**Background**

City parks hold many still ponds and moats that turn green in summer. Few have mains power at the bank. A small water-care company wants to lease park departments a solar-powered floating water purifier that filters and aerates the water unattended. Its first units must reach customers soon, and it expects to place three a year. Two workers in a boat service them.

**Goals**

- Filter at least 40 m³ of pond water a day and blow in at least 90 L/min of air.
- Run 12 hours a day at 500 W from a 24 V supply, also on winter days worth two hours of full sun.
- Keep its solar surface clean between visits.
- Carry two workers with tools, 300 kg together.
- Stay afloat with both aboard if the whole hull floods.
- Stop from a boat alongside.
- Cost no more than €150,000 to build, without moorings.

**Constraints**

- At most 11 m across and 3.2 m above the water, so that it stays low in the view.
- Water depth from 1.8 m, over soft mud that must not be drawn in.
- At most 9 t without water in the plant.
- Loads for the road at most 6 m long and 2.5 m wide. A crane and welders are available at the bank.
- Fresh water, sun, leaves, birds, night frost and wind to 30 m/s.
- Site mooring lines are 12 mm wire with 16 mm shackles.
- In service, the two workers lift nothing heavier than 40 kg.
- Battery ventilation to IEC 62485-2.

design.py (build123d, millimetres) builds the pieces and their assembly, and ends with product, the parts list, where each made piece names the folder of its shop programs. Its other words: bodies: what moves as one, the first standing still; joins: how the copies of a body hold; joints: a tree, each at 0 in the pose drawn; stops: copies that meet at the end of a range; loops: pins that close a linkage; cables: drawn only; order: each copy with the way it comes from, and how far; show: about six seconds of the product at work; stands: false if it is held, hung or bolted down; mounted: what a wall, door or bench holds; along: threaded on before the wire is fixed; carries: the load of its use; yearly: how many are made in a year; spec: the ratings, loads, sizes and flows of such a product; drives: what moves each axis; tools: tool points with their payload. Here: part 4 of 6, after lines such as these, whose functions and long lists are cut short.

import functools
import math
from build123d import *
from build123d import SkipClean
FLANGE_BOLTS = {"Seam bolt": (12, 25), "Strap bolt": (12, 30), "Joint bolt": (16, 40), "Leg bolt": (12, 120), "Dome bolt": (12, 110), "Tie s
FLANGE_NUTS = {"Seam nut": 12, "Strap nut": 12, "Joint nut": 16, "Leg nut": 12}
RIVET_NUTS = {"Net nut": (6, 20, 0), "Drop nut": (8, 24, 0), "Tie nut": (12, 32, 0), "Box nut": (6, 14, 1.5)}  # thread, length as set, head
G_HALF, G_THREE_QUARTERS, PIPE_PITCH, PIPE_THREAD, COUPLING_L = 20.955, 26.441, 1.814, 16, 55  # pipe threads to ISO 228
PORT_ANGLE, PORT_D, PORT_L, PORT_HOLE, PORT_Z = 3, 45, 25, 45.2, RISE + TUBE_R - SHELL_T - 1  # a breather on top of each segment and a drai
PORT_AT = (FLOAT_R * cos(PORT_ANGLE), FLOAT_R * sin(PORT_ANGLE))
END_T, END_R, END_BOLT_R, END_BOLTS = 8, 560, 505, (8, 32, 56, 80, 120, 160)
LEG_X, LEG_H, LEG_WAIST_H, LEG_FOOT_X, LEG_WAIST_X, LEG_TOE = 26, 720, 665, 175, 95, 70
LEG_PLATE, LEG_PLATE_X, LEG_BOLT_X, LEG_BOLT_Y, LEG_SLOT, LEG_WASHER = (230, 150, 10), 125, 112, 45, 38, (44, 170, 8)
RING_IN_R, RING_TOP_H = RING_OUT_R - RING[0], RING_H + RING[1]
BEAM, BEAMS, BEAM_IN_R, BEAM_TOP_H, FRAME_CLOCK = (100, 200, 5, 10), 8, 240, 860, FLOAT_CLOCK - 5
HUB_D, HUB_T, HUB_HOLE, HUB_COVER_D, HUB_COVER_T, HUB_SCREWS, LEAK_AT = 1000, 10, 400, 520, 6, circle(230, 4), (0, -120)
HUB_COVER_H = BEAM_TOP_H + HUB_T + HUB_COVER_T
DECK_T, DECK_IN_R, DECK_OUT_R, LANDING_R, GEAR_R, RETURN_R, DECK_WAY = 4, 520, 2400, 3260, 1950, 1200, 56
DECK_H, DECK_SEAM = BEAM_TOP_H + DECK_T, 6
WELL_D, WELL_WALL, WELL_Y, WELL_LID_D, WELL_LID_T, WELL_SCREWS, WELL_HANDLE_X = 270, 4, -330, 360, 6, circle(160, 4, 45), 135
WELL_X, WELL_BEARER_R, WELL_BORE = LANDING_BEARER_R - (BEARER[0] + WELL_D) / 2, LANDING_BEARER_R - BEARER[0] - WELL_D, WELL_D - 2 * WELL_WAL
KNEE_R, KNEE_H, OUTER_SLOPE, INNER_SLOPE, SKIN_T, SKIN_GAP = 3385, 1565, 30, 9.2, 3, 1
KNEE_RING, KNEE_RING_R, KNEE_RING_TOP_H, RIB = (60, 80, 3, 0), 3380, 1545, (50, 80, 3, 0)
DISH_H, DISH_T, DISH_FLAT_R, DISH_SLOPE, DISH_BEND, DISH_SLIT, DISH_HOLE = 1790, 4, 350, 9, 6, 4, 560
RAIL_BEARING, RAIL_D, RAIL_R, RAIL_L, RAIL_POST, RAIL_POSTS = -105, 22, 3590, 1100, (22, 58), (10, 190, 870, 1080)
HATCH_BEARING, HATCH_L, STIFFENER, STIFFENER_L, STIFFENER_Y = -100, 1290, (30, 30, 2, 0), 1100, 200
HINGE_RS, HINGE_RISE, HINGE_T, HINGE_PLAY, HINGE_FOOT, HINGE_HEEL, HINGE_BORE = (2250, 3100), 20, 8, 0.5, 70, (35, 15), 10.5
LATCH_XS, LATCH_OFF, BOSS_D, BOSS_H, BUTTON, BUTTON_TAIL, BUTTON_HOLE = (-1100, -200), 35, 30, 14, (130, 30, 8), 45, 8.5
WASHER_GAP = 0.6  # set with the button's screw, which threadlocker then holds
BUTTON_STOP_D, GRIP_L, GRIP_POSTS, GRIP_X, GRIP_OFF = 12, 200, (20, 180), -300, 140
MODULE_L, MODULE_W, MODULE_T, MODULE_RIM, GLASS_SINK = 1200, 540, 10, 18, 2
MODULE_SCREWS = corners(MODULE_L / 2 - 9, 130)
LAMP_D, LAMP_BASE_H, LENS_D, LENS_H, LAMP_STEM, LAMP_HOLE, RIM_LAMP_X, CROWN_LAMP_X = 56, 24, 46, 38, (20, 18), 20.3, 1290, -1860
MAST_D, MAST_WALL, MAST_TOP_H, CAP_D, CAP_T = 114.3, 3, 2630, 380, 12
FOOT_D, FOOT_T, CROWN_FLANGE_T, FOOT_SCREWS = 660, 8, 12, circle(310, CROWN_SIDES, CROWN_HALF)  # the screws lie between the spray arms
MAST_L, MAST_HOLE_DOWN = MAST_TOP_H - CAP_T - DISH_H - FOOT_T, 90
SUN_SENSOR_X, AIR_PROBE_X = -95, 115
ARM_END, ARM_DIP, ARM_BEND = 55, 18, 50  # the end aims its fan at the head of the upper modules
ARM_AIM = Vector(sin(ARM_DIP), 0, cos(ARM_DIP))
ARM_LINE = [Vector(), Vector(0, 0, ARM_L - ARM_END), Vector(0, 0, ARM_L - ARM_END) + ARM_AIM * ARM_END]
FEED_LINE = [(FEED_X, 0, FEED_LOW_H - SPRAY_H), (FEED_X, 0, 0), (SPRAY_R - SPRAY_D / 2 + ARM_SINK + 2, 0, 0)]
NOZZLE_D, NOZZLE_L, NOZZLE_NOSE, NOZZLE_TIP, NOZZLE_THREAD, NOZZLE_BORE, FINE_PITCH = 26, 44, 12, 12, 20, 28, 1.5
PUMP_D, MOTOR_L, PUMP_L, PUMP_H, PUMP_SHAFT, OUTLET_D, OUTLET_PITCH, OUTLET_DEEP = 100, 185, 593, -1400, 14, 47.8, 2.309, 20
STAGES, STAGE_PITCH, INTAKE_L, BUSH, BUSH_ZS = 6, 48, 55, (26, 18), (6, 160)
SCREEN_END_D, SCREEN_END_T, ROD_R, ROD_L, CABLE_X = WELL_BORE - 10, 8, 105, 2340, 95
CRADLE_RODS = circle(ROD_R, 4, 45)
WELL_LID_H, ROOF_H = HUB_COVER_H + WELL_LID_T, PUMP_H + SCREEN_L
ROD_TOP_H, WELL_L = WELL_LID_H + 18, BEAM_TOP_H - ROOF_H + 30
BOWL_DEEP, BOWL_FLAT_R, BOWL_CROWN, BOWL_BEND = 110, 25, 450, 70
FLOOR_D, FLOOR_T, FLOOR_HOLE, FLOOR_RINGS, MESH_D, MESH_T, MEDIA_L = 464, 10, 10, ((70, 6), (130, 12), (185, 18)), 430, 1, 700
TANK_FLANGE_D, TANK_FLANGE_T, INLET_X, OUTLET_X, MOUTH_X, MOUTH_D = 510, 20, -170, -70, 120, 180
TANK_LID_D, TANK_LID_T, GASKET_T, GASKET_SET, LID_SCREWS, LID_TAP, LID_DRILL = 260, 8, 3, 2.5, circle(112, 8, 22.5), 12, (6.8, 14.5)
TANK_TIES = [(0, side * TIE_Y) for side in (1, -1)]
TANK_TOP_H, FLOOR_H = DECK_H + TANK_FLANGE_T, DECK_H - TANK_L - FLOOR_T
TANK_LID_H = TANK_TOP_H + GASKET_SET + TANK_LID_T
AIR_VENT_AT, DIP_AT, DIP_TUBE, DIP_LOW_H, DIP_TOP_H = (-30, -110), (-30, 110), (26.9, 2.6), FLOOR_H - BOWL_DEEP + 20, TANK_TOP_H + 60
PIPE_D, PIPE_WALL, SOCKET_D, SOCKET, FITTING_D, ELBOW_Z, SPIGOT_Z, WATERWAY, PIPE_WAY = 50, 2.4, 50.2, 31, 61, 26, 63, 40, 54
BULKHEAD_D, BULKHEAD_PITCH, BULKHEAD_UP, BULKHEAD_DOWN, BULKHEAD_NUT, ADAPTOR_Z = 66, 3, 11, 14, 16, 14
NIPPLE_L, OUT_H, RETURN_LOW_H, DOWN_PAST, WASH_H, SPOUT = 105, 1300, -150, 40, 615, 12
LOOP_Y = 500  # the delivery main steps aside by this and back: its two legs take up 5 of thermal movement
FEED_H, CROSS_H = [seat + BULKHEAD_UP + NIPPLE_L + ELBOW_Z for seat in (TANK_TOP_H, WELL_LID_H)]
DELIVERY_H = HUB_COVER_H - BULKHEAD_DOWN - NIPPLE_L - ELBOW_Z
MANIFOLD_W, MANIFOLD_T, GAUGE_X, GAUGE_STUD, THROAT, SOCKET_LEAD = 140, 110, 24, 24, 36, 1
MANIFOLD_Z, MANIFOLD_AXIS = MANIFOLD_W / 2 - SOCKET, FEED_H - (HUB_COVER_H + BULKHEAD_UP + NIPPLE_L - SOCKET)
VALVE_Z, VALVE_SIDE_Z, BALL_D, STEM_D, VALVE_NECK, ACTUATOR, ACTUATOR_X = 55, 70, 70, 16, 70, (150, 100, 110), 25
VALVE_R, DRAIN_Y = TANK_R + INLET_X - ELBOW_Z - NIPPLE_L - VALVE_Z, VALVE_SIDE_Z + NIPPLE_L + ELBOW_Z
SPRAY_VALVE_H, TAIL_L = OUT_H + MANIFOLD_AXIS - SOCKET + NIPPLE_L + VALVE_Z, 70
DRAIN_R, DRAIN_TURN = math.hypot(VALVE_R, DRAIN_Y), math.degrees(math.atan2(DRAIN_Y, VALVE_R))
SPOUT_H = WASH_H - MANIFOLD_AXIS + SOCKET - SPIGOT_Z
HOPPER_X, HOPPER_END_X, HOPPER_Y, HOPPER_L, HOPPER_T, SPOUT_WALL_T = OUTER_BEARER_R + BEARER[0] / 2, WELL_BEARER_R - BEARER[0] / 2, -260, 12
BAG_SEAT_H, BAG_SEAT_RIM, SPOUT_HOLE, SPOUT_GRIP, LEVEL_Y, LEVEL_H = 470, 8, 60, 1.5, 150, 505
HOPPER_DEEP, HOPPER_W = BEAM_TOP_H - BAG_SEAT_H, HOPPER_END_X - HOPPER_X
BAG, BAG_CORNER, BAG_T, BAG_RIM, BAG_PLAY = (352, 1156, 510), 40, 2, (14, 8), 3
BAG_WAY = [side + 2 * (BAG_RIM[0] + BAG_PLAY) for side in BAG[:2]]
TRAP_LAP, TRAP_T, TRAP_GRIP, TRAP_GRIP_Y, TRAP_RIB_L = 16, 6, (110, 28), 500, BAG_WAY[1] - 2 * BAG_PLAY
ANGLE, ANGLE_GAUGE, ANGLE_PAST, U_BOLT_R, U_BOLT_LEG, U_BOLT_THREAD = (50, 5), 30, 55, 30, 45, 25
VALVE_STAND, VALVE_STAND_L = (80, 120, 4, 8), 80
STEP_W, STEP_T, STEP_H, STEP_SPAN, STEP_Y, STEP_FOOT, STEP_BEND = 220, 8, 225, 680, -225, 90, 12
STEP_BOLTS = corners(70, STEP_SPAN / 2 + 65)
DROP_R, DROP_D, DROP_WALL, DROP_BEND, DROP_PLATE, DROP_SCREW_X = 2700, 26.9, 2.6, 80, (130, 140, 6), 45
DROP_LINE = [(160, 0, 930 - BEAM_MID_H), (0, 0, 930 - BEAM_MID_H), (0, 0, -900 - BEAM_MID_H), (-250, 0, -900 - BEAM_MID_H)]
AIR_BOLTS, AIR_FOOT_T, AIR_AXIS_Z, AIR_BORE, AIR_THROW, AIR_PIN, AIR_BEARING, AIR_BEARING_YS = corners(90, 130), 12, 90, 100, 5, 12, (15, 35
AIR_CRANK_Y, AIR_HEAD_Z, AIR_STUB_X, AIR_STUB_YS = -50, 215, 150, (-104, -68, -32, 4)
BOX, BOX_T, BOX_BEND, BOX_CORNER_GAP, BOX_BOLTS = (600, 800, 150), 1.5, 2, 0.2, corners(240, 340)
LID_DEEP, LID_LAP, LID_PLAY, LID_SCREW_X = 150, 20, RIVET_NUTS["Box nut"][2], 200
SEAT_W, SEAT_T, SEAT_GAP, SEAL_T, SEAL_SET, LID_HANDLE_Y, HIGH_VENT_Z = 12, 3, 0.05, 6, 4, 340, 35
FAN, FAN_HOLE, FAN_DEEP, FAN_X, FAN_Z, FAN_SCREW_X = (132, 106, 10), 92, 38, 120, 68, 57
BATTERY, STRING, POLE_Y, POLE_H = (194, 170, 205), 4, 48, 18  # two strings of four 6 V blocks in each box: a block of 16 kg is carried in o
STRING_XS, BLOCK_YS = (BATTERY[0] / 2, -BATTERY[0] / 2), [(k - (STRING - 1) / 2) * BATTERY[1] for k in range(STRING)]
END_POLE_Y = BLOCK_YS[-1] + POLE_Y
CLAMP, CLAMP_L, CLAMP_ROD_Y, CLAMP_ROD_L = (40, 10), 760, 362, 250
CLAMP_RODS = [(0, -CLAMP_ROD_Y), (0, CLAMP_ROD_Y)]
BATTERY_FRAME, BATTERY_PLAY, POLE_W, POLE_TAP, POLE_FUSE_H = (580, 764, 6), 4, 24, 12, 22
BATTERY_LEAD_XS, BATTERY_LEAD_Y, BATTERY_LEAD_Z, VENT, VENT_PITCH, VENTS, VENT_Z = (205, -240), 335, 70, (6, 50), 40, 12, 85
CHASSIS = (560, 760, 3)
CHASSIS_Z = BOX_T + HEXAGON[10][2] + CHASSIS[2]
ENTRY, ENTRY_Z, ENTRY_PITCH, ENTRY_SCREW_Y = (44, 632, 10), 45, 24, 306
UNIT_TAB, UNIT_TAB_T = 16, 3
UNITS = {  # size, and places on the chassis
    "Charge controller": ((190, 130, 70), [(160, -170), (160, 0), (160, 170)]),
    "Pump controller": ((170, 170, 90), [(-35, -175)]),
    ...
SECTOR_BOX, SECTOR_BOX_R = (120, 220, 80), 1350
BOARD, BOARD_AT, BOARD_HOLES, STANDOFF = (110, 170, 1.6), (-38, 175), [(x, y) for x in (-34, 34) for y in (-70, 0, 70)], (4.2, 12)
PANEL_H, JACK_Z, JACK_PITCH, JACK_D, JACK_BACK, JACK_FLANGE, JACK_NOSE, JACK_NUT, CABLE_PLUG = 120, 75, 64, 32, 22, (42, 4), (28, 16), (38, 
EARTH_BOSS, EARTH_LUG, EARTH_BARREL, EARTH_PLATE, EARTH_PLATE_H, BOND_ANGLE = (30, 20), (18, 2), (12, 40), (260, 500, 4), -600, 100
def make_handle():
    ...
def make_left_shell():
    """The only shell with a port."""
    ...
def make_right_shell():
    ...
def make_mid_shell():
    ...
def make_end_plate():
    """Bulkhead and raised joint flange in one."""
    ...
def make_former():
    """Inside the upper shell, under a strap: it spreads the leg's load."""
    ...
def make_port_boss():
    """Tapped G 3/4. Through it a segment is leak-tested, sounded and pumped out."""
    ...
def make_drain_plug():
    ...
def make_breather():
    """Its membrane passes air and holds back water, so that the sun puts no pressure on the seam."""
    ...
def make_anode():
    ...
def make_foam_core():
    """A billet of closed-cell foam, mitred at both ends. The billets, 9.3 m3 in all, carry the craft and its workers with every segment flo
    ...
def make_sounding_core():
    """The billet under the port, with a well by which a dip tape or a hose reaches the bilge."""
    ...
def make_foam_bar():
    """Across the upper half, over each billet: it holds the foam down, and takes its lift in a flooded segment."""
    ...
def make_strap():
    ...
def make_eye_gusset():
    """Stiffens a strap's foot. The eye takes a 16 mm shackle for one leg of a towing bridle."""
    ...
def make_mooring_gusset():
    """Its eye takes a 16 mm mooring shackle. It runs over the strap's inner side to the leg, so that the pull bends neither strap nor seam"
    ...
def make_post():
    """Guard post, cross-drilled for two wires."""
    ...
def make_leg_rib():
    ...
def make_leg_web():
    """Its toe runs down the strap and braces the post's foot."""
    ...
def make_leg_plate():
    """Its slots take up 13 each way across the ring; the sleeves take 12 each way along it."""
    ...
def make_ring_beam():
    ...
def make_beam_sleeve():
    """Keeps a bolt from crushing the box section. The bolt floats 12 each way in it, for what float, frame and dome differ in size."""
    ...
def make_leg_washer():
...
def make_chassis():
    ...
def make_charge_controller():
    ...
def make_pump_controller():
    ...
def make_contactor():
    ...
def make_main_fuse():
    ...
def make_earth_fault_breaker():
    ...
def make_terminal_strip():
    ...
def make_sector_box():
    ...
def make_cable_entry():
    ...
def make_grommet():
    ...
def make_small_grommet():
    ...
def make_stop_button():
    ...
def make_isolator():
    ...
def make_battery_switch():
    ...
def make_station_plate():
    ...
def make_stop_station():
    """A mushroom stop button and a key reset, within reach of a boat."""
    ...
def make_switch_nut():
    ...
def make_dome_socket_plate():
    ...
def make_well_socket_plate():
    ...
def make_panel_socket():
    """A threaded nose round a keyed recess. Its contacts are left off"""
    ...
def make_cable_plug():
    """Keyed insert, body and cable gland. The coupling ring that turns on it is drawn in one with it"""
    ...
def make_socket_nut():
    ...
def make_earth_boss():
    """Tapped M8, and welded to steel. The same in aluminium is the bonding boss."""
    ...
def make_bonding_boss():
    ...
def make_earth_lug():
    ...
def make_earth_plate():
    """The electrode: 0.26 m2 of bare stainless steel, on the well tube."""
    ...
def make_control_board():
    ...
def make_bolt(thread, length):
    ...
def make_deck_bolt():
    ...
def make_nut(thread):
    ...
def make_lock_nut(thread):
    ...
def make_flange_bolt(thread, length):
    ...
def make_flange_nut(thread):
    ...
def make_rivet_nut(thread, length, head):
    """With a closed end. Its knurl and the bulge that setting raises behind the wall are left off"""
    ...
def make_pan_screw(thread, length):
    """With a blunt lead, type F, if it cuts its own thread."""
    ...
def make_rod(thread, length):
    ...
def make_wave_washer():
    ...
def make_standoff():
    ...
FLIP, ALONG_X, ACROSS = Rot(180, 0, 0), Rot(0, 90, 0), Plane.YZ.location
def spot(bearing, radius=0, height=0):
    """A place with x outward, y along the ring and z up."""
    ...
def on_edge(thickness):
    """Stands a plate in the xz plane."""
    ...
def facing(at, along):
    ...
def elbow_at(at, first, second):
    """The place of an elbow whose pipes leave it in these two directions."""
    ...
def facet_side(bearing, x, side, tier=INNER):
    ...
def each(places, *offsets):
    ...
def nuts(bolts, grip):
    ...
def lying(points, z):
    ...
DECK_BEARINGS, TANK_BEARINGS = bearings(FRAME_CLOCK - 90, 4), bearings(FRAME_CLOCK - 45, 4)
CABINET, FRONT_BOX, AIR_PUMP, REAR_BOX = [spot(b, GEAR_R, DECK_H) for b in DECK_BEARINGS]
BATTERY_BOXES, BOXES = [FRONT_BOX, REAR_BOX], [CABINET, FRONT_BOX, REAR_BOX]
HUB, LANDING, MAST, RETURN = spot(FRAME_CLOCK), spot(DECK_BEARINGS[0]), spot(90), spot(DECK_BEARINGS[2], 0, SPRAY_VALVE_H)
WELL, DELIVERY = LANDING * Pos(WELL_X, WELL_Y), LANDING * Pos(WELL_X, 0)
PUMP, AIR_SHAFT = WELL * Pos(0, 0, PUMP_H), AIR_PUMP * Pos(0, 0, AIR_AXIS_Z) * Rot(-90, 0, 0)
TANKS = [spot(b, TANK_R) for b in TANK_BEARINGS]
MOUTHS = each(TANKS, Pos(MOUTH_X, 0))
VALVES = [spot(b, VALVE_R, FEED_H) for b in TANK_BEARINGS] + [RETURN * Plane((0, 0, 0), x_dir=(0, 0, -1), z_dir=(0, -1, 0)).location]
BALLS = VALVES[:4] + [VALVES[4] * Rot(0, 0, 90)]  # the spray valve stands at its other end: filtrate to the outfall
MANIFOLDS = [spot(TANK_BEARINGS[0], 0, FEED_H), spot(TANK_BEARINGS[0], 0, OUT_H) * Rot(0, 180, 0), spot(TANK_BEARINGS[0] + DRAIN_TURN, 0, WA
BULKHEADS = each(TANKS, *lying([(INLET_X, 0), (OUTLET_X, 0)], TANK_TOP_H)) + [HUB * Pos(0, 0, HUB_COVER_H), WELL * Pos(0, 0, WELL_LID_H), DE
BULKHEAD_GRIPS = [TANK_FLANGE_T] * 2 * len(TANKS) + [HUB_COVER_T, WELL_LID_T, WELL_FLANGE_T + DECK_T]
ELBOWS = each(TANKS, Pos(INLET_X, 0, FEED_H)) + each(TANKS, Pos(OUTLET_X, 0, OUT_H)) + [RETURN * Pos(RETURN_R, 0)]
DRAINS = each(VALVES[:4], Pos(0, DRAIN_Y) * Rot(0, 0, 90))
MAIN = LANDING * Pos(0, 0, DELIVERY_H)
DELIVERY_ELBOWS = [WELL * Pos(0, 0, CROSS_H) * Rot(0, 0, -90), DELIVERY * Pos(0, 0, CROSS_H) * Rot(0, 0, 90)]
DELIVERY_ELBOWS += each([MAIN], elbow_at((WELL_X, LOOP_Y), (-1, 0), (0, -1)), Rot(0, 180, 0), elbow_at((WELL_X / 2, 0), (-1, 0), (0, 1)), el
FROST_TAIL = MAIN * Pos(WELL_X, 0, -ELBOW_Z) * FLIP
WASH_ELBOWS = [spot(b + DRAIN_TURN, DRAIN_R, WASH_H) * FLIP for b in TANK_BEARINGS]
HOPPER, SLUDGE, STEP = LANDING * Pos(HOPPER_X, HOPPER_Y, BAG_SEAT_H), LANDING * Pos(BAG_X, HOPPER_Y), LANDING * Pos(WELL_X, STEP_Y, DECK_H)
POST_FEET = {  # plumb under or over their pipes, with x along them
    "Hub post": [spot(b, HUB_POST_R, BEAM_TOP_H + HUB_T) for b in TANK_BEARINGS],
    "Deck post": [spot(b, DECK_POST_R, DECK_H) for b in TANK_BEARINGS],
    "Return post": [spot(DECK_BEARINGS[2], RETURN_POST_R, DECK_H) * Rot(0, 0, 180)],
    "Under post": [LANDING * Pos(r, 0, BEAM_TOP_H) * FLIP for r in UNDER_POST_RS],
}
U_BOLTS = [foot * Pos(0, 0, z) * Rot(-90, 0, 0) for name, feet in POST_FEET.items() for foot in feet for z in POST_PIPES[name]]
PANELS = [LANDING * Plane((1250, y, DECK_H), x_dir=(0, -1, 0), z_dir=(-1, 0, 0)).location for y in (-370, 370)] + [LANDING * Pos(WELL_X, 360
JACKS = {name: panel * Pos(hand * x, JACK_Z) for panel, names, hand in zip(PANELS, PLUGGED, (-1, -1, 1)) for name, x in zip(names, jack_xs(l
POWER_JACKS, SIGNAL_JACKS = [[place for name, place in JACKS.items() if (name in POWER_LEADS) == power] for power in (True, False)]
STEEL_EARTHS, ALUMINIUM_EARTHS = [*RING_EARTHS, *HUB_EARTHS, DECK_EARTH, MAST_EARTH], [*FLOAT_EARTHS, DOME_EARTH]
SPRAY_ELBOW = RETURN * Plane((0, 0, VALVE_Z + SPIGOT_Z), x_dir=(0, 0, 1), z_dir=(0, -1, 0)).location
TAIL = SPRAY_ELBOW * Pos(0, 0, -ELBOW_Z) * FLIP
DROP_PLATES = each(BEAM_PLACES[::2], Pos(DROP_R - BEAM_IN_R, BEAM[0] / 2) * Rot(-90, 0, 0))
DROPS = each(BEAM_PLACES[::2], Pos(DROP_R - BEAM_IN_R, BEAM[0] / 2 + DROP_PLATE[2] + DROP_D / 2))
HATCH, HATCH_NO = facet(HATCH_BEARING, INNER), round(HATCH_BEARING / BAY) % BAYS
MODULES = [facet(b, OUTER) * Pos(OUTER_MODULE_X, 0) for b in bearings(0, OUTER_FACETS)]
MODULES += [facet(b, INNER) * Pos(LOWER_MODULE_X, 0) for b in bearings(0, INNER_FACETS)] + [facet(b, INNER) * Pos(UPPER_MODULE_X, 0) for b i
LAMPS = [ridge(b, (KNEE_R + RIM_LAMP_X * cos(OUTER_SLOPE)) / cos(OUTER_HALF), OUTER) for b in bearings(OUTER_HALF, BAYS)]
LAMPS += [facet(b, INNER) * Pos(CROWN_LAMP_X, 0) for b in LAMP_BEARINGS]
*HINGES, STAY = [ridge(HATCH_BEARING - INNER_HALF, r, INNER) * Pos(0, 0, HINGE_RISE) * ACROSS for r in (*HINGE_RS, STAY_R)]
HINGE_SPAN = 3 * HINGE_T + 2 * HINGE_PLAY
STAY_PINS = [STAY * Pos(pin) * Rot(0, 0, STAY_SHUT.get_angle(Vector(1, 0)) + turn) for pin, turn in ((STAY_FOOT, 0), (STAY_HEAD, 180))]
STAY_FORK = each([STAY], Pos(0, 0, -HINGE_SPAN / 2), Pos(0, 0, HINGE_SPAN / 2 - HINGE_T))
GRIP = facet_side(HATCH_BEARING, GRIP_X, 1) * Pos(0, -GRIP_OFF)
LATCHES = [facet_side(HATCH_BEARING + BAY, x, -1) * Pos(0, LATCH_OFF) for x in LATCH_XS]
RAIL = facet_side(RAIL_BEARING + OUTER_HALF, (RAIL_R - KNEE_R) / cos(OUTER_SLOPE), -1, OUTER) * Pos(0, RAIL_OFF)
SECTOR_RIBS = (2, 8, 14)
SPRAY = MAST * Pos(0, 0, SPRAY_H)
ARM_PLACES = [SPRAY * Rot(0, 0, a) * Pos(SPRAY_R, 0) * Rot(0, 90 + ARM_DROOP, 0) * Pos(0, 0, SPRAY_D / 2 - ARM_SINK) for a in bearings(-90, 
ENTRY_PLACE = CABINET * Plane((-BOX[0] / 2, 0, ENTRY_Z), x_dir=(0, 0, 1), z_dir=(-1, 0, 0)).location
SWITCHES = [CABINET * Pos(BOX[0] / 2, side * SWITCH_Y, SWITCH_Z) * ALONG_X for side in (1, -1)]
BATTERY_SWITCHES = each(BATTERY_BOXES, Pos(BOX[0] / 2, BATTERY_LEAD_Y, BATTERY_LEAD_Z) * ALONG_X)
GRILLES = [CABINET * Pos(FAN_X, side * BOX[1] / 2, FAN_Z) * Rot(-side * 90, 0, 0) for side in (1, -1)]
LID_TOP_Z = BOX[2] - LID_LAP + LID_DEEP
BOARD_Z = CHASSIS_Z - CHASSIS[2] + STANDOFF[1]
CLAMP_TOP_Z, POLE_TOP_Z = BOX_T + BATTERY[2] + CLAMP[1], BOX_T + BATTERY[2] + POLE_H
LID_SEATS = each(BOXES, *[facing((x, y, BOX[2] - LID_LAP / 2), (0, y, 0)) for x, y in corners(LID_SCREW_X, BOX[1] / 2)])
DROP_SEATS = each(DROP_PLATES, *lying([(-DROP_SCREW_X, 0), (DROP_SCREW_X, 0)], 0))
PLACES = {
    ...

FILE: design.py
    "Hatch stiffener": each([HATCH], *lying([(60 - HATCH_L, -STIFFENER_Y), (60 - HATCH_L, STIFFENER_Y)], -SKIN_T - STIFFENER[1] / 2)),
    "Hinge lug": each(HINGES, Pos(0, 0, -HINGE_T / 2)) + each(HINGES, *[Pos(0, 0, z) * Rot(0, 180, 0) for z in (HINGE_T - HINGE_SPAN / 2, HINGE_SPAN / 2)]),
    "Hinge bolt": each(HINGES + STAY_PINS, Pos(0, 0, HINGE_SPAN / 2)),
    "Stay bracket": STAY_FORK,
    "Stay lug": STAY_FORK,
    "Stay rod": STAY_PINS[:1],
    "Stay lock": STAY_PINS[:1],
    "Stay tube": STAY_PINS[1:],
    "Latch boss": LATCHES + [facet_side(HATCH_BEARING, x, 1) * Pos(0, -LATCH_OFF) for x in LATCH_XS],
    "Button stop": each(LATCHES, Pos((BUTTON[1] + BUTTON_STOP_D) / 2, (BUTTON[1] + BUTTON_STOP_D) / 2)),
    "Turn button": each(LATCHES, Pos(0, 0, BOSS_H) * Rot(0, 0, -90)),
    "Wave washer": each(LATCHES, Pos(0, 0, BOSS_H + BUTTON[2])),
    "Button screw": each(LATCHES, Pos(0, 0, BOSS_H + BUTTON[2] + WASHER_GAP)),
    "Rail post": each([RAIL], *[Pos(x, 0) for x in RAIL_POSTS]) + each([GRIP], *[Pos(x, 0) for x in GRIP_POSTS]),
    "Hatch handle": [GRIP * Pos(0, 0, RAIL_POST[1] + RAIL_D / 2) * ALONG_X],
    "Hand rail": [RAIL * Pos(0, 0, RAIL_POST[1] + RAIL_D / 2) * ALONG_X],
    "Module frame": MODULES,
    "Module cells": each(MODULES, Pos(0, 0, MODULE_T - GLASS_SINK)),
    "Module screw": each(MODULES, *lying(MODULE_SCREWS, MODULE_T)),
    "Lamp base": LAMPS,
    "Lamp lens": each(LAMPS, Pos(0, 0, LAMP_BASE_H)),
    "Mast foot": [spot(0, 0, DISH_H)],
    "Foot screw": each([spot(0)], *lying(FOOT_SCREWS, DISH_H + FOOT_T)),
    "Mast": [MAST * Pos(0, 0, DISH_H + FOOT_T)],
    "Small grommet": [MAST * facing((x, 0, MAST_TOP_H - CAP_T - MAST_HOLE_DOWN), (x, 0, 0)) for x in (-MAST_D / 2, MAST_D / 2)] + [WELL * Pos(-CABLE_X, 0, WELL_LID_H)],
    "Mast cap": [MAST * Pos(0, 0, MAST_TOP_H - CAP_T)],
    "Spray feed": [SPRAY],
    "Spray ring": [SPRAY],
    "Ring spoke": [SPRAY * Rot(0, 0, a) * Pos(MAST_D / 2, 0) * ALONG_X for a in (120, 240)],
    "Spray arm": ARM_PLACES,
    "Nozzle": each(ARM_PLACES, Pos(ARM_LINE[-1] - ARM_AIM * NOZZLE_THREAD) * Rot(0, ARM_DIP, 0)),
    "Sun sensor": [MAST * Pos(SUN_SENSOR_X, 0, MAST_TOP_H)],
    "Air probe": [MAST * Pos(AIR_PROBE_X, 0, MAST_TOP_H)],
    "Well lid": [WELL * Pos(0, 0, WELL_LID_H - WELL_LID_T)],
    "Well screw": each([WELL], *lying(WELL_SCREWS, WELL_LID_H)) + each([HUB], *lying(HUB_SCREWS, HUB_COVER_H)),
    "Handle": each(BOXES, *lying([(0, -LID_HANDLE_Y), (0, LID_HANDLE_Y)], LID_TOP_Z))
    + [WELL * Pos(side * WELL_HANDLE_X, 0, WELL_LID_H) * Rot(0, 0, 90) for side in (1, -1)] + each(MOUTHS, Pos(0, 0, TANK_LID_H) * Rot(0, 0, 90)),
    "Leak switch": [HUB * Pos(*LEAK_AT, HUB_COVER_H)],
    "Cradle rod": each([WELL], *lying(CRADLE_RODS, ROD_TOP_H)),
    "Cradle nut": [WELL * Pos(x, y, z) * turn for z, turn in ((WELL_LID_H - WELL_LID_T, FLIP), (ROOF_H + SCREEN_END_T, Pos())) for x, y in CRADLE_RODS],
    "Cradle lock nut": [WELL * Pos(x, y, z) * turn for z, turn in ((WELL_LID_H, Pos()), (PUMP_H - SCREEN_END_T, FLIP)) for x, y in CRADLE_RODS],
    "Screen roof": [WELL * Pos(0, 0, ROOF_H)],
    "Intake screen": [PUMP],
    "Screen floor": [PUMP * Pos(0, 0, -SCREEN_END_T)],
    "Dry-run probe": [WELL * Pos(-CABLE_X, 0, ROOF_H + SCREEN_END_T)],
    "Pump casing": [PUMP],
    "Pump motor can": [PUMP],
    "Pump stator": [PUMP],
    "Pump bush": each([PUMP], *[Pos(0, 0, z) for z in BUSH_ZS]),
    "Pump rotor": [PUMP],
    "Pump adaptor": [PUMP * Pos(0, 0, PUMP_L)],
    "Riser": [PUMP * Pos(0, 0, PUMP_L + ADAPTOR_Z)],
    "Filter shell": each(TANKS, Pos(0, 0, FLOOR_H + FLOOR_T)),
    "Filter bowl": each(TANKS, Pos(0, 0, FLOOR_H - BOWL_DEEP)),
    "Filter floor": each(TANKS, Pos(0, 0, FLOOR_H)),
    "Floor mesh": each(TANKS, Pos(0, 0, FLOOR_H + FLOOR_T)),
    "Zeolite bag": each(TANKS, Pos(0, 0, FLOOR_H + FLOOR_T + MESH_T)),
    "Filter flange": each(TANKS, Pos(0, 0, DECK_H)),
    "Filter gasket": each(MOUTHS, Pos(0, 0, TANK_TOP_H - (GASKET_T - GASKET_SET) / 2)),
    "Filter lid": each(MOUTHS, Pos(0, 0, TANK_LID_H - TANK_LID_T)),
    "Lid screw": each(MOUTHS, *lying(LID_SCREWS, TANK_LID_H)),
    "Dip tube": each(TANKS, Pos(*DIP_AT, DIP_TOP_H) * FLIP),
    "Dip cap": each(TANKS, Pos(*DIP_AT, DIP_TOP_H - PIPE_THREAD + 2)),
    "Air vent": each(TANKS, Pos(*AIR_VENT_AT, TANK_TOP_H)),
    "Inlet distributor": each(TANKS, Pos(INLET_X, 0, TANK_TOP_H - BULKHEAD_DOWN)),
    "Spout wall": [HOPPER * ACROSS],
    "Hopper side": [HOPPER * Pos(HOPPER_W - HOPPER_T, 0) * ACROSS],
    "Hopper end": [HOPPER * Pos(SPOUT_WALL_T + HOPPER_END_W / 2, side * (HOPPER_L - HOPPER_T) / 2) * on_edge(HOPPER_T) for side in (1, -1)],
    "Bag seat": [SLUDGE * Pos(0, 0, BAG_SEAT_H - HOPPER_T)],
    "Sludge bag": [SLUDGE * Pos(0, 0, BAG_SEAT_H)],
    "Hopper lid": [SLUDGE * Pos(0, 0, DECK_H)],
    "Lid rib": [SLUDGE * Pos(side * ((BAG_WAY[0] - STIFFENER[0]) / 2 - BAG_PLAY), -TRAP_RIB_L / 2, DECK_H - STIFFENER[1] / 2) * Rot(0, 0, 90) for side in (1, -1)],
    "Spout seal": [LANDING * facing((HOPPER_X, 0, SPOUT_H), (-1, 0, 0))],
    "Level switch": [LANDING * Pos(HOPPER_X + SPOUT_WALL_T, LEVEL_Y, LEVEL_H) * ALONG_X],
    "Wash pipe": [spot(b + DRAIN_TURN, MANIFOLD_Z, WASH_H) * ALONG_X for b in TANK_BEARINGS],
    "Wash main": [LANDING * Pos(ELBOW_Z, 0, SPOUT_H) * ALONG_X],
    **{name: each(feet, Pos(-ANGLE_GAUGE, PIPE_D / 2)) for name, feet in POST_FEET.items()},
    "U bolt": U_BOLTS,
    "U bolt nut": each(U_BOLTS, *lying([(0, -U_BOLT_R), (0, U_BOLT_R)], PIPE_D / 2 + ANGLE[1])),
    "Valve stand": [spot(b, VALVE_R - VALVE_STAND_L / 2, DECK_H + VALVE_STAND[1] / 2) for b in TANK_BEARINGS],
    "Step": [STEP],
    "Dome socket plate": each(PANELS[:2], Pos(0, 0, -DECK_T)),
    "Well socket plate": each(PANELS[2:], Pos(0, 0, -DECK_T)),
    "Power socket": POWER_JACKS,
    "Signal socket": SIGNAL_JACKS,
    "Power plug": each(POWER_JACKS, Pos(0, 0, JACK_FLANGE[1])),
    "Signal plug": each(SIGNAL_JACKS, Pos(0, 0, JACK_FLANGE[1])),
    "Socket nut": nuts(JACKS.values(), DECK_T),
    "Earth boss": STEEL_EARTHS,
    "Bonding boss": ALUMINIUM_EARTHS,
    "Earth lug": each(STEEL_EARTHS + ALUMINIUM_EARTHS, Pos(0, 0, EARTH_BOSS[1])),
    "Earth screw": each(STEEL_EARTHS + ALUMINIUM_EARTHS, Pos(0, 0, EARTH_BOSS[1] + EARTH_LUG[1])),
    "Earth plate": [WELL * Rot(0, 0, 90) * Pos(WELL_D / 2, 0, EARTH_PLATE_H) * on_edge(EARTH_PLATE[2])],
    "Tie nut": each(TANKS, *lying(TANK_TIES, BEAM_TOP_H)),
    "Tie screw": each(TANKS, *lying(TANK_TIES, TANK_TOP_H)),
    "Bulkhead": BULKHEADS,
    "Bulkhead nut": [place * Pos(0, 0, -grip) * FLIP for place, grip in zip(BULKHEADS, BULKHEAD_GRIPS)],
    "Down pipe": each(TANKS, Pos(OUTLET_X, 0, FLOOR_H - DOWN_PAST)),
    "Stand pipe": each(BULKHEADS[1:8:2], Pos(0, 0, BULKHEAD_UP)),
    # Nipples: on the filters' inlets and the hub, under the spray valve, behind and beside each backwash valve, on the well lid, and at the delivery pipe's ends
    "Nipple": each(BULKHEADS[:9:2], Pos(0, 0, BULKHEAD_UP)) + [RETURN * Pos(0, 0, -VALVE_Z - NIPPLE_L)]
    + each(VALVES[:4], Pos(VALVE_Z, 0) * ALONG_X) + each(VALVES[:4], facing((0, VALVE_SIDE_Z, 0), (0, 1, 0)))
    + [BULKHEADS[9] * Pos(0, 0, BULKHEAD_UP)] + each([DELIVERY, HUB], Pos(0, 0, DELIVERY_H + ELBOW_Z)),
    "Cross pipe": [WELL * facing((0, ELBOW_Z, CROSS_H), (0, 1, 0))],
    "Cross leg": [BULKHEADS[10] * Pos(0, 0, BULKHEAD_UP)],
    "Delivery pipe": [MAIN * Pos(x + ELBOW_Z, y) * ALONG_X for x, y in ((0, 0), (WELL_X / 2, LOOP_Y))],
    "Expansion leg": [MAIN * facing((x, ELBOW_Z, 0), (0, 1, 0)) for x in (WELL_X / 2, WELL_X)],
    "Tee": [MAIN * Pos(WELL_X, 0) * Rot(0, 0, -90)],
    "Frost valve": [FROST_TAIL * Pos(0, 0, TAIL_L - PIPE_THREAD)],
    "Manifold": MANIFOLDS,
    "Pressure gauge": each(MANIFOLDS[:2], Pos(GAUGE_X, 0, MANIFOLD_T - MANIFOLD_AXIS)),
    "Port plug": each(MANIFOLDS[2:], Pos(GAUGE_X, 0, MANIFOLD_T - MANIFOLD_AXIS)),
    "Feed pipe": [spot(b, MANIFOLD_Z, FEED_H) * ALONG_X for b in TANK_BEARINGS],
    "Collector pipe": [spot(b, MANIFOLD_Z, OUT_H) * ALONG_X for b in TANK_BEARINGS],
    "Elbow": ELBOWS + DRAINS + DELIVERY_ELBOWS + WASH_ELBOWS,
    "Street elbow": [SPRAY_ELBOW, LANDING * elbow_at((0, 0, SPOUT_H), (0, 0, 1), (1, 0))],
    "Drain pipe": each(DRAINS, Pos(0, 0, -ELBOW_Z) * FLIP),
    "Return pipe": [RETURN * Pos(VALVE_SIDE_Z, 0) * ALONG_X],
    "Outfall pipe": [ELBOWS[-1] * Pos(0, 0, -ELBOW_Z) * FLIP],
    "Pipe collar": [spot(DECK_BEARINGS[2], RETURN_R, DECK_H)] + each(DRAINS, Pos(0, 0, DECK_H - FEED_H)),
    "Hose tail": [TAIL, FROST_TAIL],
    "Small coupling": each([AIR_PUMP], *[Pos(AIR_STUB_X - PIPE_THREAD, y, AIR_HEAD_Z) * ALONG_X for y in AIR_STUB_YS])
    + [TAIL * Pos(0, 0, TAIL_L - PIPE_THREAD), SPRAY * Pos(FEED_LINE[0]) * Pos(0, 0, PIPE_THREAD) * FLIP],
    "Large coupling": each(DROPS, Pos(DROP_LINE[0]) * Pos(-PIPE_THREAD, 0) * ALONG_X),
    "Valve body": VALVES,
    "Valve ball": BALLS,
    "Actuator case": each(VALVES, Pos(0, 0, VALVE_NECK)),
    "Actuator shaft": each(BALLS, Pos(0, 0, VALVE_NECK)),
    "Drop plate": DROP_PLATES,
    "Drop nut": DROP_SEATS,
    "Drop screw": each(DROP_SEATS, Pos(0, 0, DROP_PLATE[2])),
    "Air drop": DROPS,
    "Diffuser": each(DROPS, Pos(DROP_LINE[-1]) * Pos(PIPE_THREAD, 0) * Rot(0, -90, 0)),
    "Air pump case": [AIR_PUMP],
    "Air pump stator": [AIR_SHAFT],
    "Air pump bearing": each([AIR_SHAFT], *[Pos(0, 0, y) for y in AIR_BEARING_YS]),
    "Air pump rotor": [AIR_SHAFT],

    "Air pump diaphragm": [AIR_PUMP * Pos(0, AIR_CRANK_Y, AIR_AXIS_Z)],
    "Deck bolt": [place * FLIP for place in each(BOXES, *lying(BOX_BOLTS, -DECK_T)) + each([AIR_PUMP], *lying(AIR_BOLTS, -DECK_T)) + each([STEP], *lying(STEP_BOLTS, -DECK_T))],
    "Spacer nut": each([CABINET], *lying(BOX_BOLTS, BOX_T)),
    "Deck nut": each([CABINET], *lying(BOX_BOLTS, CHASSIS_Z)) + each(BATTERY_BOXES, *lying(BOX_BOLTS, BOX_T + BATTERY_FRAME[2]))
    + each([AIR_PUMP], *lying(AIR_BOLTS, AIR_FOOT_T)) + each([STEP], *lying(STEP_BOLTS, STEP_T)),
    "Battery box": BATTERY_BOXES,
    "Battery frame": each(BATTERY_BOXES, Pos(0, 0, BOX_T)),
    "Battery": each(BATTERY_BOXES, *[Pos(x, y, BOX_T) for x in STRING_XS for y in BLOCK_YS]),
    "Pole fuse": each(BATTERY_BOXES, *[Pos(x, END_POLE_Y, POLE_TOP_Z) for x in STRING_XS]),
    "Pole cap": each(BATTERY_BOXES, *[Pos(x, y + side * POLE_Y, POLE_TOP_Z) * Rot(0, 0, 90 - 90 * side) for x in STRING_XS for side, ys in ((1, BLOCK_YS[:-1]), (-1, BLOCK_YS)) for y in ys]),
    "Battery switch": BATTERY_SWITCHES,
    "Battery clamp": each(BATTERY_BOXES, Pos(0, -CLAMP_L / 2, CLAMP_TOP_Z - CLAMP[1] / 2) * Rot(0, 0, 90)),
    "Clamp rod": each(BATTERY_BOXES, *lying(CLAMP_RODS, CLAMP_TOP_Z + 13)),
    "Rod nut": each(BATTERY_BOXES, *lying(CLAMP_RODS, BOX_T + BATTERY_FRAME[2])),
    "Clamp nut": [box * Pos(x, y, z) * turn for z, turn in ((-DECK_T, FLIP), (CLAMP_TOP_Z, Pos())) for box in BATTERY_BOXES for x, y in CLAMP_RODS],
    "Cabinet": [CABINET],
    "Cabinet lid": [CABINET * Pos(0, 0, LID_TOP_Z) * FLIP],
    "Box lid": each(BATTERY_BOXES, Pos(0, 0, LID_TOP_Z) * FLIP),
    "Lid seat": each(BOXES, Pos(0, 0, BOX[2] + SEAL_SET)),
    "Lid seal": each(BOXES, Pos(0, 0, BOX[2] + SEAL_SET - SEAL_T)),
    "Filter fan": GRILLES[:1],
    "Outlet filter": GRILLES[1:],
    "Box nut": LID_SEATS,
    "Box screw": each(LID_SEATS, Pos(0, 0, LID_PLAY + BOX_T)),
    "Chassis": [CABINET * Pos(0, 0, CHASSIS_Z - CHASSIS[2])],
    **{name: each([CABINET], *lying(points, CHASSIS_Z)) for name, (_, points) in UNITS.items()},
    "Unit screw": each([CABINET], *lying(UNIT_SCREWS, CHASSIS_Z + UNIT_TAB_T)),
    "Standoff": each([CABINET], *lying(STANDOFFS, CHASSIS_Z - CHASSIS[2])),
    "Control board": [CABINET * Pos(*BOARD_AT, BOARD_Z)],
    "Board screw": each([CABINET], *lying(STANDOFFS, BOARD_Z + BOARD[2])),
    "Cable entry": [ENTRY_PLACE],
    "Entry screw": each([ENTRY_PLACE], *lying([(0, -ENTRY_SCREW_Y), (0, ENTRY_SCREW_Y)], ENTRY[2])) + each(GRILLES, *lying([(-FAN_SCREW_X, 0), (FAN_SCREW_X, 0)], FAN[2])),
    "Grommet": each([WELL], Pos(CABLE_X, 0, WELL_LID_H), Pos(CABLE_X, 0, ROOF_H + SCREEN_END_T))
    + each(BATTERY_BOXES, *[facing((x, BOX[1] / 2, BATTERY_LEAD_Z), (0, 1, 0)) for x in BATTERY_LEAD_XS]),
    "Stop button": SWITCHES[:1],
    "Isolator": SWITCHES[1:],
    "Switch nut": nuts(SWITCHES + BATTERY_SWITCHES, BOX_T),
}
PLACES["Port boss"] = each(PLACES["Left shell"], Pos(*PORT_AT, PORT_Z))
PLACES["Breather"], PLACES["Drain plug"] = [each(PLACES["Port boss"][half::2], Pos(0, 0, PORT_L)) for half in (0, 1)]
PLACES["Joint nut"] = nuts(PLACES["Joint bolt"], 2 * END_T)
PLACES["Leg nut"] = nuts(PLACES["Leg bolt"], RING_TOP_H + LEG_WASHER[2] - LEG_H)
PLACES["Hinge nut"] = nuts(PLACES["Hinge bolt"], HINGE_SPAN)
PLACES["Sector box"] = [PLACES["Left inner rib"][k // 2] * Pos(SECTOR_BOX_X, 0, -RIB[1] / 2) * FLIP * Rot(0, 0, 90) for k in SECTOR_RIBS]
PLACES["Sector screw"] = each(PLACES["Sector box"], *lying(tab_holes(SECTOR_BOX), UNIT_TAB_T))


def copies(name, piece):
    return [place * piece for place in PLACES[name]]


if __name__ == "__main__":
    assembly = Compound(children=[
        *copies("Left shell", make_left_shell()),  # Left shell
        *copies("Right shell", make_right_shell()),  # Right shell
        *copies("Mid shell", make_mid_shell()),  # Mid shell
        *copies("End plate", make_end_plate()),  # End plate
        *copies("Former", make_former()),  # Former
        *copies("Port boss", make_port_boss()),  # Port boss
        *copies("Breather", make_breather()),  # Breather
        *copies("Drain plug", make_drain_plug()),  # Drain plug
        *copies("Anode", make_anode()),  # Anode
        *copies("Foam core", make_foam_core()),  # Foam core
        *copies("Sounding core", make_sounding_core()),  # Sounding core
        *copies("Foam bar", make_foam_bar()),  # Foam bar
        *copies("Seam bolt", make_flange_bolt(*FLANGE_BOLTS["Seam bolt"])),  # Seam bolt
        *copies("Seam nut", make_flange_nut(FLANGE_NUTS["Seam nut"])),  # Seam nut
        *copies("Strap bolt", make_flange_bolt(*FLANGE_BOLTS["Strap bolt"])),  # Strap bolt
        *copies("Strap nut", make_flange_nut(FLANGE_NUTS["Strap nut"])),  # Strap nut
        *copies("Joint bolt", make_flange_bolt(*FLANGE_BOLTS["Joint bolt"])),  # Joint bolt
        *copies("Strap", make_strap()),  # Strap
        *copies("Eye gusset", make_eye_gusset()),  # Eye gusset
        *copies("Mooring gusset", make_mooring_gusset()),  # Mooring gusset
        *copies("Post", make_post()),  # Post
        *copies("Station plate", make_station_plate()),  # Station plate
        *copies("Stop station", make_stop_station()),  # Stop station
        *copies("Station screw", make_pan_screw(4, 8)),  # Station screw
        *copies("Leg rib", make_leg_rib()),  # Leg rib
        *copies("Leg web", make_leg_web()),  # Leg web
        *copies("Leg plate", make_leg_plate()),  # Leg plate
        *copies("Leg washer", make_leg_washer()),  # Leg washer
        *copies("Leg bolt", make_flange_bolt(*FLANGE_BOLTS["Leg bolt"])),  # Leg bolt
        *copies("Ring beam", make_ring_beam()),  # Ring beam
        *copies("Beam sleeve", make_beam_sleeve()),  # Beam sleeve
        *copies("Drop beam", make_drop_beam()),  # Drop beam
        *copies("Radial beam", make_radial_beam()),  # Radial beam
        *copies("Beam cap", make_beam_cap()),  # Beam cap
        *copies("Inner bearer", make_inner_bearer()),  # Inner bearer
        *copies("Outer bearer", make_outer_bearer()),  # Outer bearer
        *copies("Landing bearer", make_landing_bearer()),  # Landing bearer
        *copies("Well bearer", make_well_bearer()),  # Well bearer
        *copies("Well tube", make_well_tube()),  # Well tube
        *copies("Well flange", make_well_flange()),  # Well flange
        *copies("Pipe hanger", make_pipe_hanger()),  # Pipe hanger
        *copies("Hub plate", make_hub_plate()),  # Hub plate
        *copies("Hub cover", make_hub_cover()),  # Hub cover
        *copies("Deck plate", make_deck_plate()),  # Deck plate
        *copies("Landing", make_landing()),  # Landing
        *copies("Filter deck", make_filter_deck()),  # Filter deck
        *copies("Toe plate", make_toe_plate()),  # Toe plate
        *copies("Landing toe plate", make_landing_toe_plate()),  # Landing toe plate
        *copies("Side toe plate", make_side_toe_plate()),  # Side toe plate
        *copies("Guard rail", make_guard_rail()),  # Guard rail
        *copies("Landing rail", make_landing_rail()),  # Landing rail
        *copies("Side rail", make_side_rail()),  # Side rail
        *copies("Guard net", make_guard_net()),  # Guard net
        *copies("Net nut", make_rivet_nut(*RIVET_NUTS["Net nut"])),  # Net nut
        *copies("Net screw", make_pan_screw(6, 16)),  # Net screw
        *copies("Eave ring", make_eave_ring()),  # Eave ring
        *copies("Eave sleeve", make_eave_sleeve()),  # Eave sleeve
        *copies("Dome washer", make_dome_washer()),  # Dome washer
        *copies("Dome bolt", make_flange_bolt(*FLANGE_BOLTS["Dome bolt"])),  # Dome bolt
        *copies("Knee ring", make_knee_ring()),  # Knee ring
        *copies("Crown ring", make_crown_ring()),  # Crown ring
        *copies("Crown dish", make_crown_dish()),  # Crown dish
        *copies("Crown flange", make_crown_flange()),  # Crown flange
        *copies("Outer rib", make_outer_rib()),  # Outer rib
        *copies("Left inner rib", make_left_inner_rib()),  # Left inner rib
        *copies("Right inner rib", make_right_inner_rib()),  # Right inner rib
        *copies("Hatch trimmer", make_hatch_trimmer()),  # Hatch trimmer
        *copies("Lifting lug", make_lifting_lug()),  # Lifting lug
        *copies("Outer skin", make_outer_skin()),  # Outer skin
        *copies("Pair skin", make_pair_skin()),  # Pair skin
        *copies("Single skin", make_single_skin()),  # Single skin
        *copies("Lamp skin", make_lamp_skin()),  # Lamp skin
        *copies("Hatch head skin", make_hatch_head_skin()),  # Hatch head skin
        *copies("Roof vent", make_roof_vent()),  # Roof vent
        *copies("Edge strip", make_edge_strip()),  # Edge strip
        *copies("Hatch", make_hatch()),  # Hatch
        *copies("Hatch stiffener", make_hatch_stiffener()),  # Hatch stiffener
        *copies("Hinge lug", make_hinge_lug()),  # Hinge lug
        *copies("Hinge bolt", make_bolt(10, 40)),  # Hinge bolt
        *copies("Stay bracket", make_stay_bracket()),  # Stay bracket
        *copies("Stay lug", make_stay_lug()),  # Stay lug
        *copies("Stay rod", make_stay_rod()),  # Stay rod
        *copies("Stay tube", make_stay_tube()),  # Stay tube
        *copies("Stay lock", make_stay_lock()),  # Stay lock
        *copies("Latch boss", make_latch_boss()),  # Latch boss
        *copies("Button stop", make_button_stop()),  # Button stop
        *copies("Turn button", make_turn_button()),  # Turn button
        *copies("Wave washer", make_wave_washer()),  # Wave washer
        *copies("Button screw", make_bolt(8, 20)),  # Button screw
        *copies("Rail post", make_rail_post()),  # Rail post
        *copies("Hand rail", make_hand_rail()),  # Hand rail
        *copies("Hatch handle", make_hatch_handle()),  # Hatch handle
        *copies("Module frame", make_module_frame()),  # Module frame
        *copies("Module cells", make_module_cells()),  # Module cells
        *copies("Module screw", make_pan_screw(6.3, 19)),  # Module screw
        *copies("Lamp base", make_lamp_base()),  # Lamp base
        *copies("Lamp lens", make_lamp_lens()),  # Lamp lens
        *copies("Mast foot", make_mast_foot()),  # Mast foot
        *copies("Foot screw", make_bolt(8, 25)),  # Foot screw
        *copies("Mast", make_mast()),  # Mast
        *copies("Small grommet", make_small_grommet()),  # Small grommet
        *copies("Mast cap", make_mast_cap()),  # Mast cap
        *copies("Spray feed", make_spray_feed()),  # Spray feed
        *copies("Spray ring", make_spray_ring()),  # Spray ring
        *copies("Ring spoke", make_ring_spoke()),  # Ring spoke
        *copies("Spray arm", make_spray_arm()),  # Spray arm
        *copies("Nozzle", make_nozzle()),  # Nozzle
        *copies("Sun sensor", make_sun_sensor()),  # Sun sensor
        *copies("Air probe", make_air_probe()),  # Air probe
        *copies("Well lid", make_well_lid()),  # Well lid
        *copies("Handle", make_handle()),  # Handle
        *copies("Well screw", make_bolt(10, 16)),  # Well screw
        *copies("Leak switch", make_leak_switch()),  # Leak switch
        *copies("Cradle rod", make_rod(10, ROD_L)),  # Cradle rod
        *copies("Cradle nut", make_nut(10)),  # Cradle nut
        *copies("Cradle lock nut", make_lock_nut(10)),  # Cradle lock nut
        *copies("Screen roof", make_screen_roof()),  # Screen roof
        *copies("Intake screen", make_intake_screen()),  # Intake screen
        *copies("Screen floor", make_screen_floor()),  # Screen floor
        *copies("Dry-run probe", make_dry_run_probe()),  # Dry-run probe
        *copies("Pump casing", make_pump_casing()),  # Pump casing
        *copies("Pump motor can", make_pump_motor_can()),  # Pump motor can
        *copies("Pump stator", make_pump_stator()),  # Pump stator
        *copies("Pump bush", make_pump_bush()),  # Pump bush
        *copies("Pump rotor", make_pump_rotor()),  # Pump rotor
        *copies("Pump adaptor", make_pump_adaptor()),  # Pump adaptor
        *copies("Riser", make_riser()),  # Riser
        *copies("Cross pipe", make_cross_pipe()),  # Cross pipe
        *copies("Cross leg", make_cross_leg()),  # Cross leg
        *copies("Delivery pipe", make_delivery_pipe()),  # Delivery pipe
        *copies("Expansion leg", make_expansion_leg()),  # Expansion leg
        *copies("Tee", make_tee()),  # Tee
        *copies("Frost valve", make_frost_valve()),  # Frost valve
        *copies("Step", make_step()),  # Step
        *copies("Filter shell", make_filter_shell()),  # Filter shell
        *copies("Filter bowl", make_filter_bowl()),  # Filter bowl
        *copies("Filter floor", make_filter_floor()),  # Filter floor
        *copies("Floor mesh", make_floor_mesh()),  # Floor mesh
        *copies("Zeolite bag", make_zeolite_bag()),  # Zeolite bag
        *copies("Filter flange", make_filter_flange()),  # Filter flange
        *copies("Filter gasket", make_filter_gasket()),  # Filter gasket
        *copies("Filter lid", make_filter_lid()),  # Filter lid
        *copies("Lid screw", make_bolt(8, 20)),  # Lid screw
        *copies("Dip tube", make_dip_tube()),  # Dip tube
        *copies("Dip cap", make_dip_cap()),  # Dip cap
        *copies("Air vent", make_air_vent()),  # Air vent
        *copies("Inlet distributor", make_inlet_distributor()),  # Inlet distributor
        *copies("Tie nut", make_rivet_nut(*RIVET_NUTS["Tie nut"])),  # Tie nut
        *copies("Tie screw", make_flange_bolt(*FLANGE_BOLTS["Tie screw"])),  # Tie screw
        *copies("Bulkhead", make_bulkhead()),  # Bulkhead
        *copies("Bulkhead nut", make_bulkhead_nut()),  # Bulkhead nut
        *copies("Down pipe", make_down_pipe()),  # Down pipe
        *copies("Stand pipe", make_stand_pipe()),  # Stand pipe
        *copies("Nipple", make_nipple()),  # Nipple
        *copies("Manifold", make_manifold()),  # Manifold
        *copies("Pressure gauge", make_pressure_gauge()),  # Pressure gauge
        *copies("Feed pipe", make_feed_pipe()),  # Feed pipe
        *copies("Collector pipe", make_collector_pipe()),  # Collector pipe
        *copies("Elbow", make_elbow()),  # Elbow
        *copies("Street elbow", make_street_elbow()),  # Street elbow
        *copies("Drain pipe", make_drain_pipe()),  # Drain pipe
        *copies("Wash pipe", make_wash_pipe()),  # Wash pipe
        *copies("Wash main", make_wash_main()),  # Wash main
        *copies("Port plug", make_bolt(12, 16)),  # Port plug
        *copies("Spout wall", make_spout_wall()),  # Spout wall
        *copies("Hopper side", make_hopper_side()),  # Hopper side
        *copies("Hopper end", make_hopper_end()),  # Hopper end
        *copies("Bag seat", make_bag_seat()),  # Bag seat
        *copies("Spout seal", make_spout_seal()),  # Spout seal
        *copies("Level switch", make_level_switch()),  # Level switch
        *copies("Hopper lid", make_hopper_lid()),  # Hopper lid
        *copies("Lid rib", make_lid_rib()),  # Lid rib
        *copies("Sludge bag", make_sludge_bag()),  # Sludge bag
        *copies("Return pipe", make_return_pipe()),  # Return pipe
        *copies("Outfall pipe", make_outfall_pipe()),  # Outfall pipe
        *copies("Pipe collar", make_pipe_collar()),  # Pipe collar
        *copies("Hub post", make_hub_post()),  # Hub post
        *copies("Deck post", make_deck_post()),  # Deck post
        *copies("Return post", make_return_post()),  # Return post
        *copies("Under post", make_under_post()),  # Under post
        *copies("U bolt", make_u_bolt()),  # U bolt
        *copies("U bolt nut", make_lock_nut(8)),  # U bolt nut
        *copies("Valve stand", make_valve_stand()),  # Valve stand
        *copies("Hose tail", make_hose_tail()),  # Hose tail
        *copies("Small coupling", make_small_coupling()),  # Small coupling
        *copies("Large coupling", make_large_coupling()),  # Large coupling
        *copies("Valve body", make_valve_body()),  # Valve body
        *copies("Valve ball", make_valve_ball()),  # Valve ball
        *copies("Actuator case", make_actuator_case()),  # Actuator case
        *copies("Actuator shaft", make_actuator_shaft()),  # Actuator shaft
        *copies("Drop plate", make_drop_plate()),  # Drop plate
        *copies("Drop nut", make_rivet_nut(*RIVET_NUTS["Drop nut"])),  # Drop nut
        *copies("Drop screw", make_bolt(8, 20)),  # Drop screw
        *copies("Air drop", make_air_drop()),  # Air drop
        *copies("Diffuser", make_diffuser()),  # Diffuser
        *copies("Air pump case", make_air_pump_case()),  # Air pump case
        *copies("Air pump stator", make_air_pump_stator()),  # Air pump stator
        *copies("Air pump bearing", make_air_pump_bearing()),  # Air pump bearing
        *copies("Air pump rotor", make_air_pump_rotor()),  # Air pump rotor
        *copies("Air pump diaphragm", make_air_pump_diaphragm()),  # Air pump diaphragm
        *copies("Deck bolt", make_deck_bolt()),  # Deck bolt
        *copies("Spacer nut", make_nut(10)),  # Spacer nut
        *copies("Deck nut", make_lock_nut(10)),  # Deck nut
        *copies("Battery box", make_battery_box()),  # Battery box
        *copies("Battery frame", make_battery_frame()),  # Battery frame
        *copies("Battery", make_battery()),  # Battery
        *copies("Pole fuse", make_pole_fuse()),  # Pole fuse
        *copies("Pole cap", make_pole_cap()),  # Pole cap
        *copies("Battery switch", make_battery_switch()),  # Battery switch
        *copies("Battery clamp", make_battery_clamp()),  # Battery clamp
        *copies("Clamp rod", make_rod(8, CLAMP_ROD_L)),  # Clamp rod
        *copies("Rod nut", make_nut(8)),  # Rod nut
        *copies("Clamp nut", make_lock_nut(8)),  # Clamp nut
        *copies("Cabinet", make_cabinet()),  # Cabinet
        *copies("Box lid", make_box_lid()),  # Box lid
        *copies("Cabinet lid", make_cabinet_lid()),  # Cabinet lid
        *copies("Lid seat", make_lid_seat()),  # Lid seat
        *copies("Lid seal", make_lid_seal()),  # Lid seal
        *copies("Filter fan", make_filter_fan()),  # Filter fan
        *copies("Outlet filter", make_outlet_filter()),  # Outlet filter
        *copies("Box nut", make_rivet_nut(*RIVET_NUTS["Box nut"])),  # Box nut
        *copies("Box screw", make_pan_screw(6, 12)),  # Box screw
        *copies("Chassis", make_chassis()),  # Chassis
        *copies("Charge controller", make_charge_controller()),  # Charge controller
        *copies("Pump controller", make_pump_controller()),  # Pump controller
        *copies("Contactor", make_contactor()),  # Contactor
        *copies("Main fuse", make_main_fuse()),  # Main fuse
        *copies("Earth fault breaker", make_earth_fault_breaker()),  # Earth fault breaker
        *copies("Terminal strip", make_terminal_strip()),  # Terminal strip
        *copies("Unit screw", make_pan_screw(4.2, 13)),  # Unit screw
        *copies("Standoff", make_standoff()),  # Standoff
        *copies("Control board", make_control_board()),  # Control board
        *copies("Board screw", make_pan_screw(3, 6)),  # Board screw
        *copies("Cable entry", make_cable_entry()),  # Cable entry
        *copies("Entry screw", make_pan_screw(4.2, 16)),  # Entry screw
        *copies("Grommet", make_grommet()),  # Grommet
        *copies("Stop button", make_stop_button()),  # Stop button
        *copies("Isolator", make_isolator()),  # Isolator
        *copies("Switch nut", make_switch_nut()),  # Switch nut
        *copies("Dome socket plate", make_dome_socket_plate()),  # Dome socket plate
        *copies("Well socket plate", make_well_socket_plate()),  # Well socket plate
        *copies("Power socket", make_panel_socket()),  # Power socket
        *copies("Signal socket", make_panel_socket()),  # Signal socket
        *copies("Power plug", make_cable_plug()),  # Power plug
        *copies("Signal plug", make_cable_plug()),  # Signal plug
        *copies("Socket nut", make_socket_nut()),  # Socket nut
        *copies("Earth boss", make_earth_boss()),  # Earth boss
        *copies("Bonding boss", make_bonding_boss()),  # Bonding boss
        *copies("Earth lug", make_earth_lug()),  # Earth lug
        *copies("Earth screw", make_bolt(8, 16)),  # Earth screw
        *copies("Earth plate", make_earth_plate()),  # Earth plate
        *copies("Joint nut", make_flange_nut(FLANGE_NUTS["Joint nut"])),  # Joint nut
        *copies("Leg nut", make_flange_nut(FLANGE_NUTS["Leg nut"])),  # Leg nut
        *copies("Hinge nut", make_lock_nut(10)),  # Hinge nut
        *copies("Sector box", make_sector_box()),  # Sector box
        *copies("Sector screw", make_pan_screw(4.2, 13)),  # Sector screw
    ])


# ---------------------------------------------------------------- helpers for the product's lists


def copy(name, k=0):
    return f"{name}-{k % len(PLACES[name]) + 1}"


def named(name, which=None):
    return [copy(name, k) for k in (range(len(PLACES[name])) if which is None else which)]


def point(place, x=0, y=0, z=0):
    return (place * Pos(x, y, z)).position


def listed(vector):
    return [round(v, 5) for v in vector]


def way(place, x=0, y=0, z=0):
    return listed((point(place, x, y, z) - place.position).normalized())


def share(k, count):
    return range(k * count, (k + 1) * count)


def made(name, material, finish, **more):
    return {name: {"folder": name.lower().replace(" ", "_"), "material": material, "finish": finish, **more}}


def bought(name, kind, finish="stainless steel", material="stainless steel 304", **more):
    return {name: {"bought": kind, "finish": finish, "material": material, **more}}


def thread(male, d, pitch, start, end):
    return {"male": male, "d": d, "pitch": pitch, "from": list(start), "to": list(end)}


def stud(d, pitch, length):
    return [thread(True, d, pitch, (0, 0, 0), (0, 0, -length))]


def socket(d, pitch, start, end):
    return [thread(False, d, pitch, (0, 0, start), (0, 0, end))]


# ---------------------------------------------------------------- pieces

MARINE, EXTRUDED, STEEL, STAINLESS = "aluminium 5052-H32", "aluminium 6063-T6", "structural steel S355", "stainless steel 304"
BLUE, SLATE, BLACK, GREY, WHITE, PVC_GREY = "#4aa8dc paint", "#66799e paint", "#12171c paint", "#4b5359 paint", "#f0efec paint", "#596068 plastic"
MODULE = "solar module 1200 x 540, 36 cells, 85 W, 17.4 V 4.9 A, with junction box, IP67"
LAMP = "blue LED marker lamp 24 V 1 W, IP67"
WATER_PUMP = "submersible pump with brushless motor 24 V 300 W, 82 L/min at 2 m, 65 L/min at 10 m, 22 m at shut-off, IP68"
VALVE = "three-way PVC ball valve DN40 with self-locking gear motor actuator 24 V 20 W, 30 N m, PTFE seats, EPDM seals, IP67"
BLOWER = "diaphragm air pump with brushless motor and driver 24 V 150 W, 120 L/min, IP65"
GAS_STAY = "gas strut 10/22 with sprung locking tube, damped both ways, 400 N, with 10 mm eyes"
POWER_CONNECTOR = "keyed screw-locked connector, panel socket and cable plug, 4 poles, 100 V 50 A, touch-proof, IP68"
SIGNAL_CONNECTOR = "keyed screw-locked connector, panel socket and cable plug, 5 poles, 60 V 5 A, coded, IP68"
CONNECTORS = (("Power", POWER_CONNECTOR), ("Signal", SIGNAL_CONNECTOR))
JACK_THREADS = stud(JACK_D, FINE_PITCH, JACK_BACK) + [thread(True, JACK_NOSE[0], FINE_PITCH, (0, 0, JACK_FLANGE[1]), (0, 0, JACK_FLANGE[1] + JACK_NOSE[1]))]

PIECES = {}
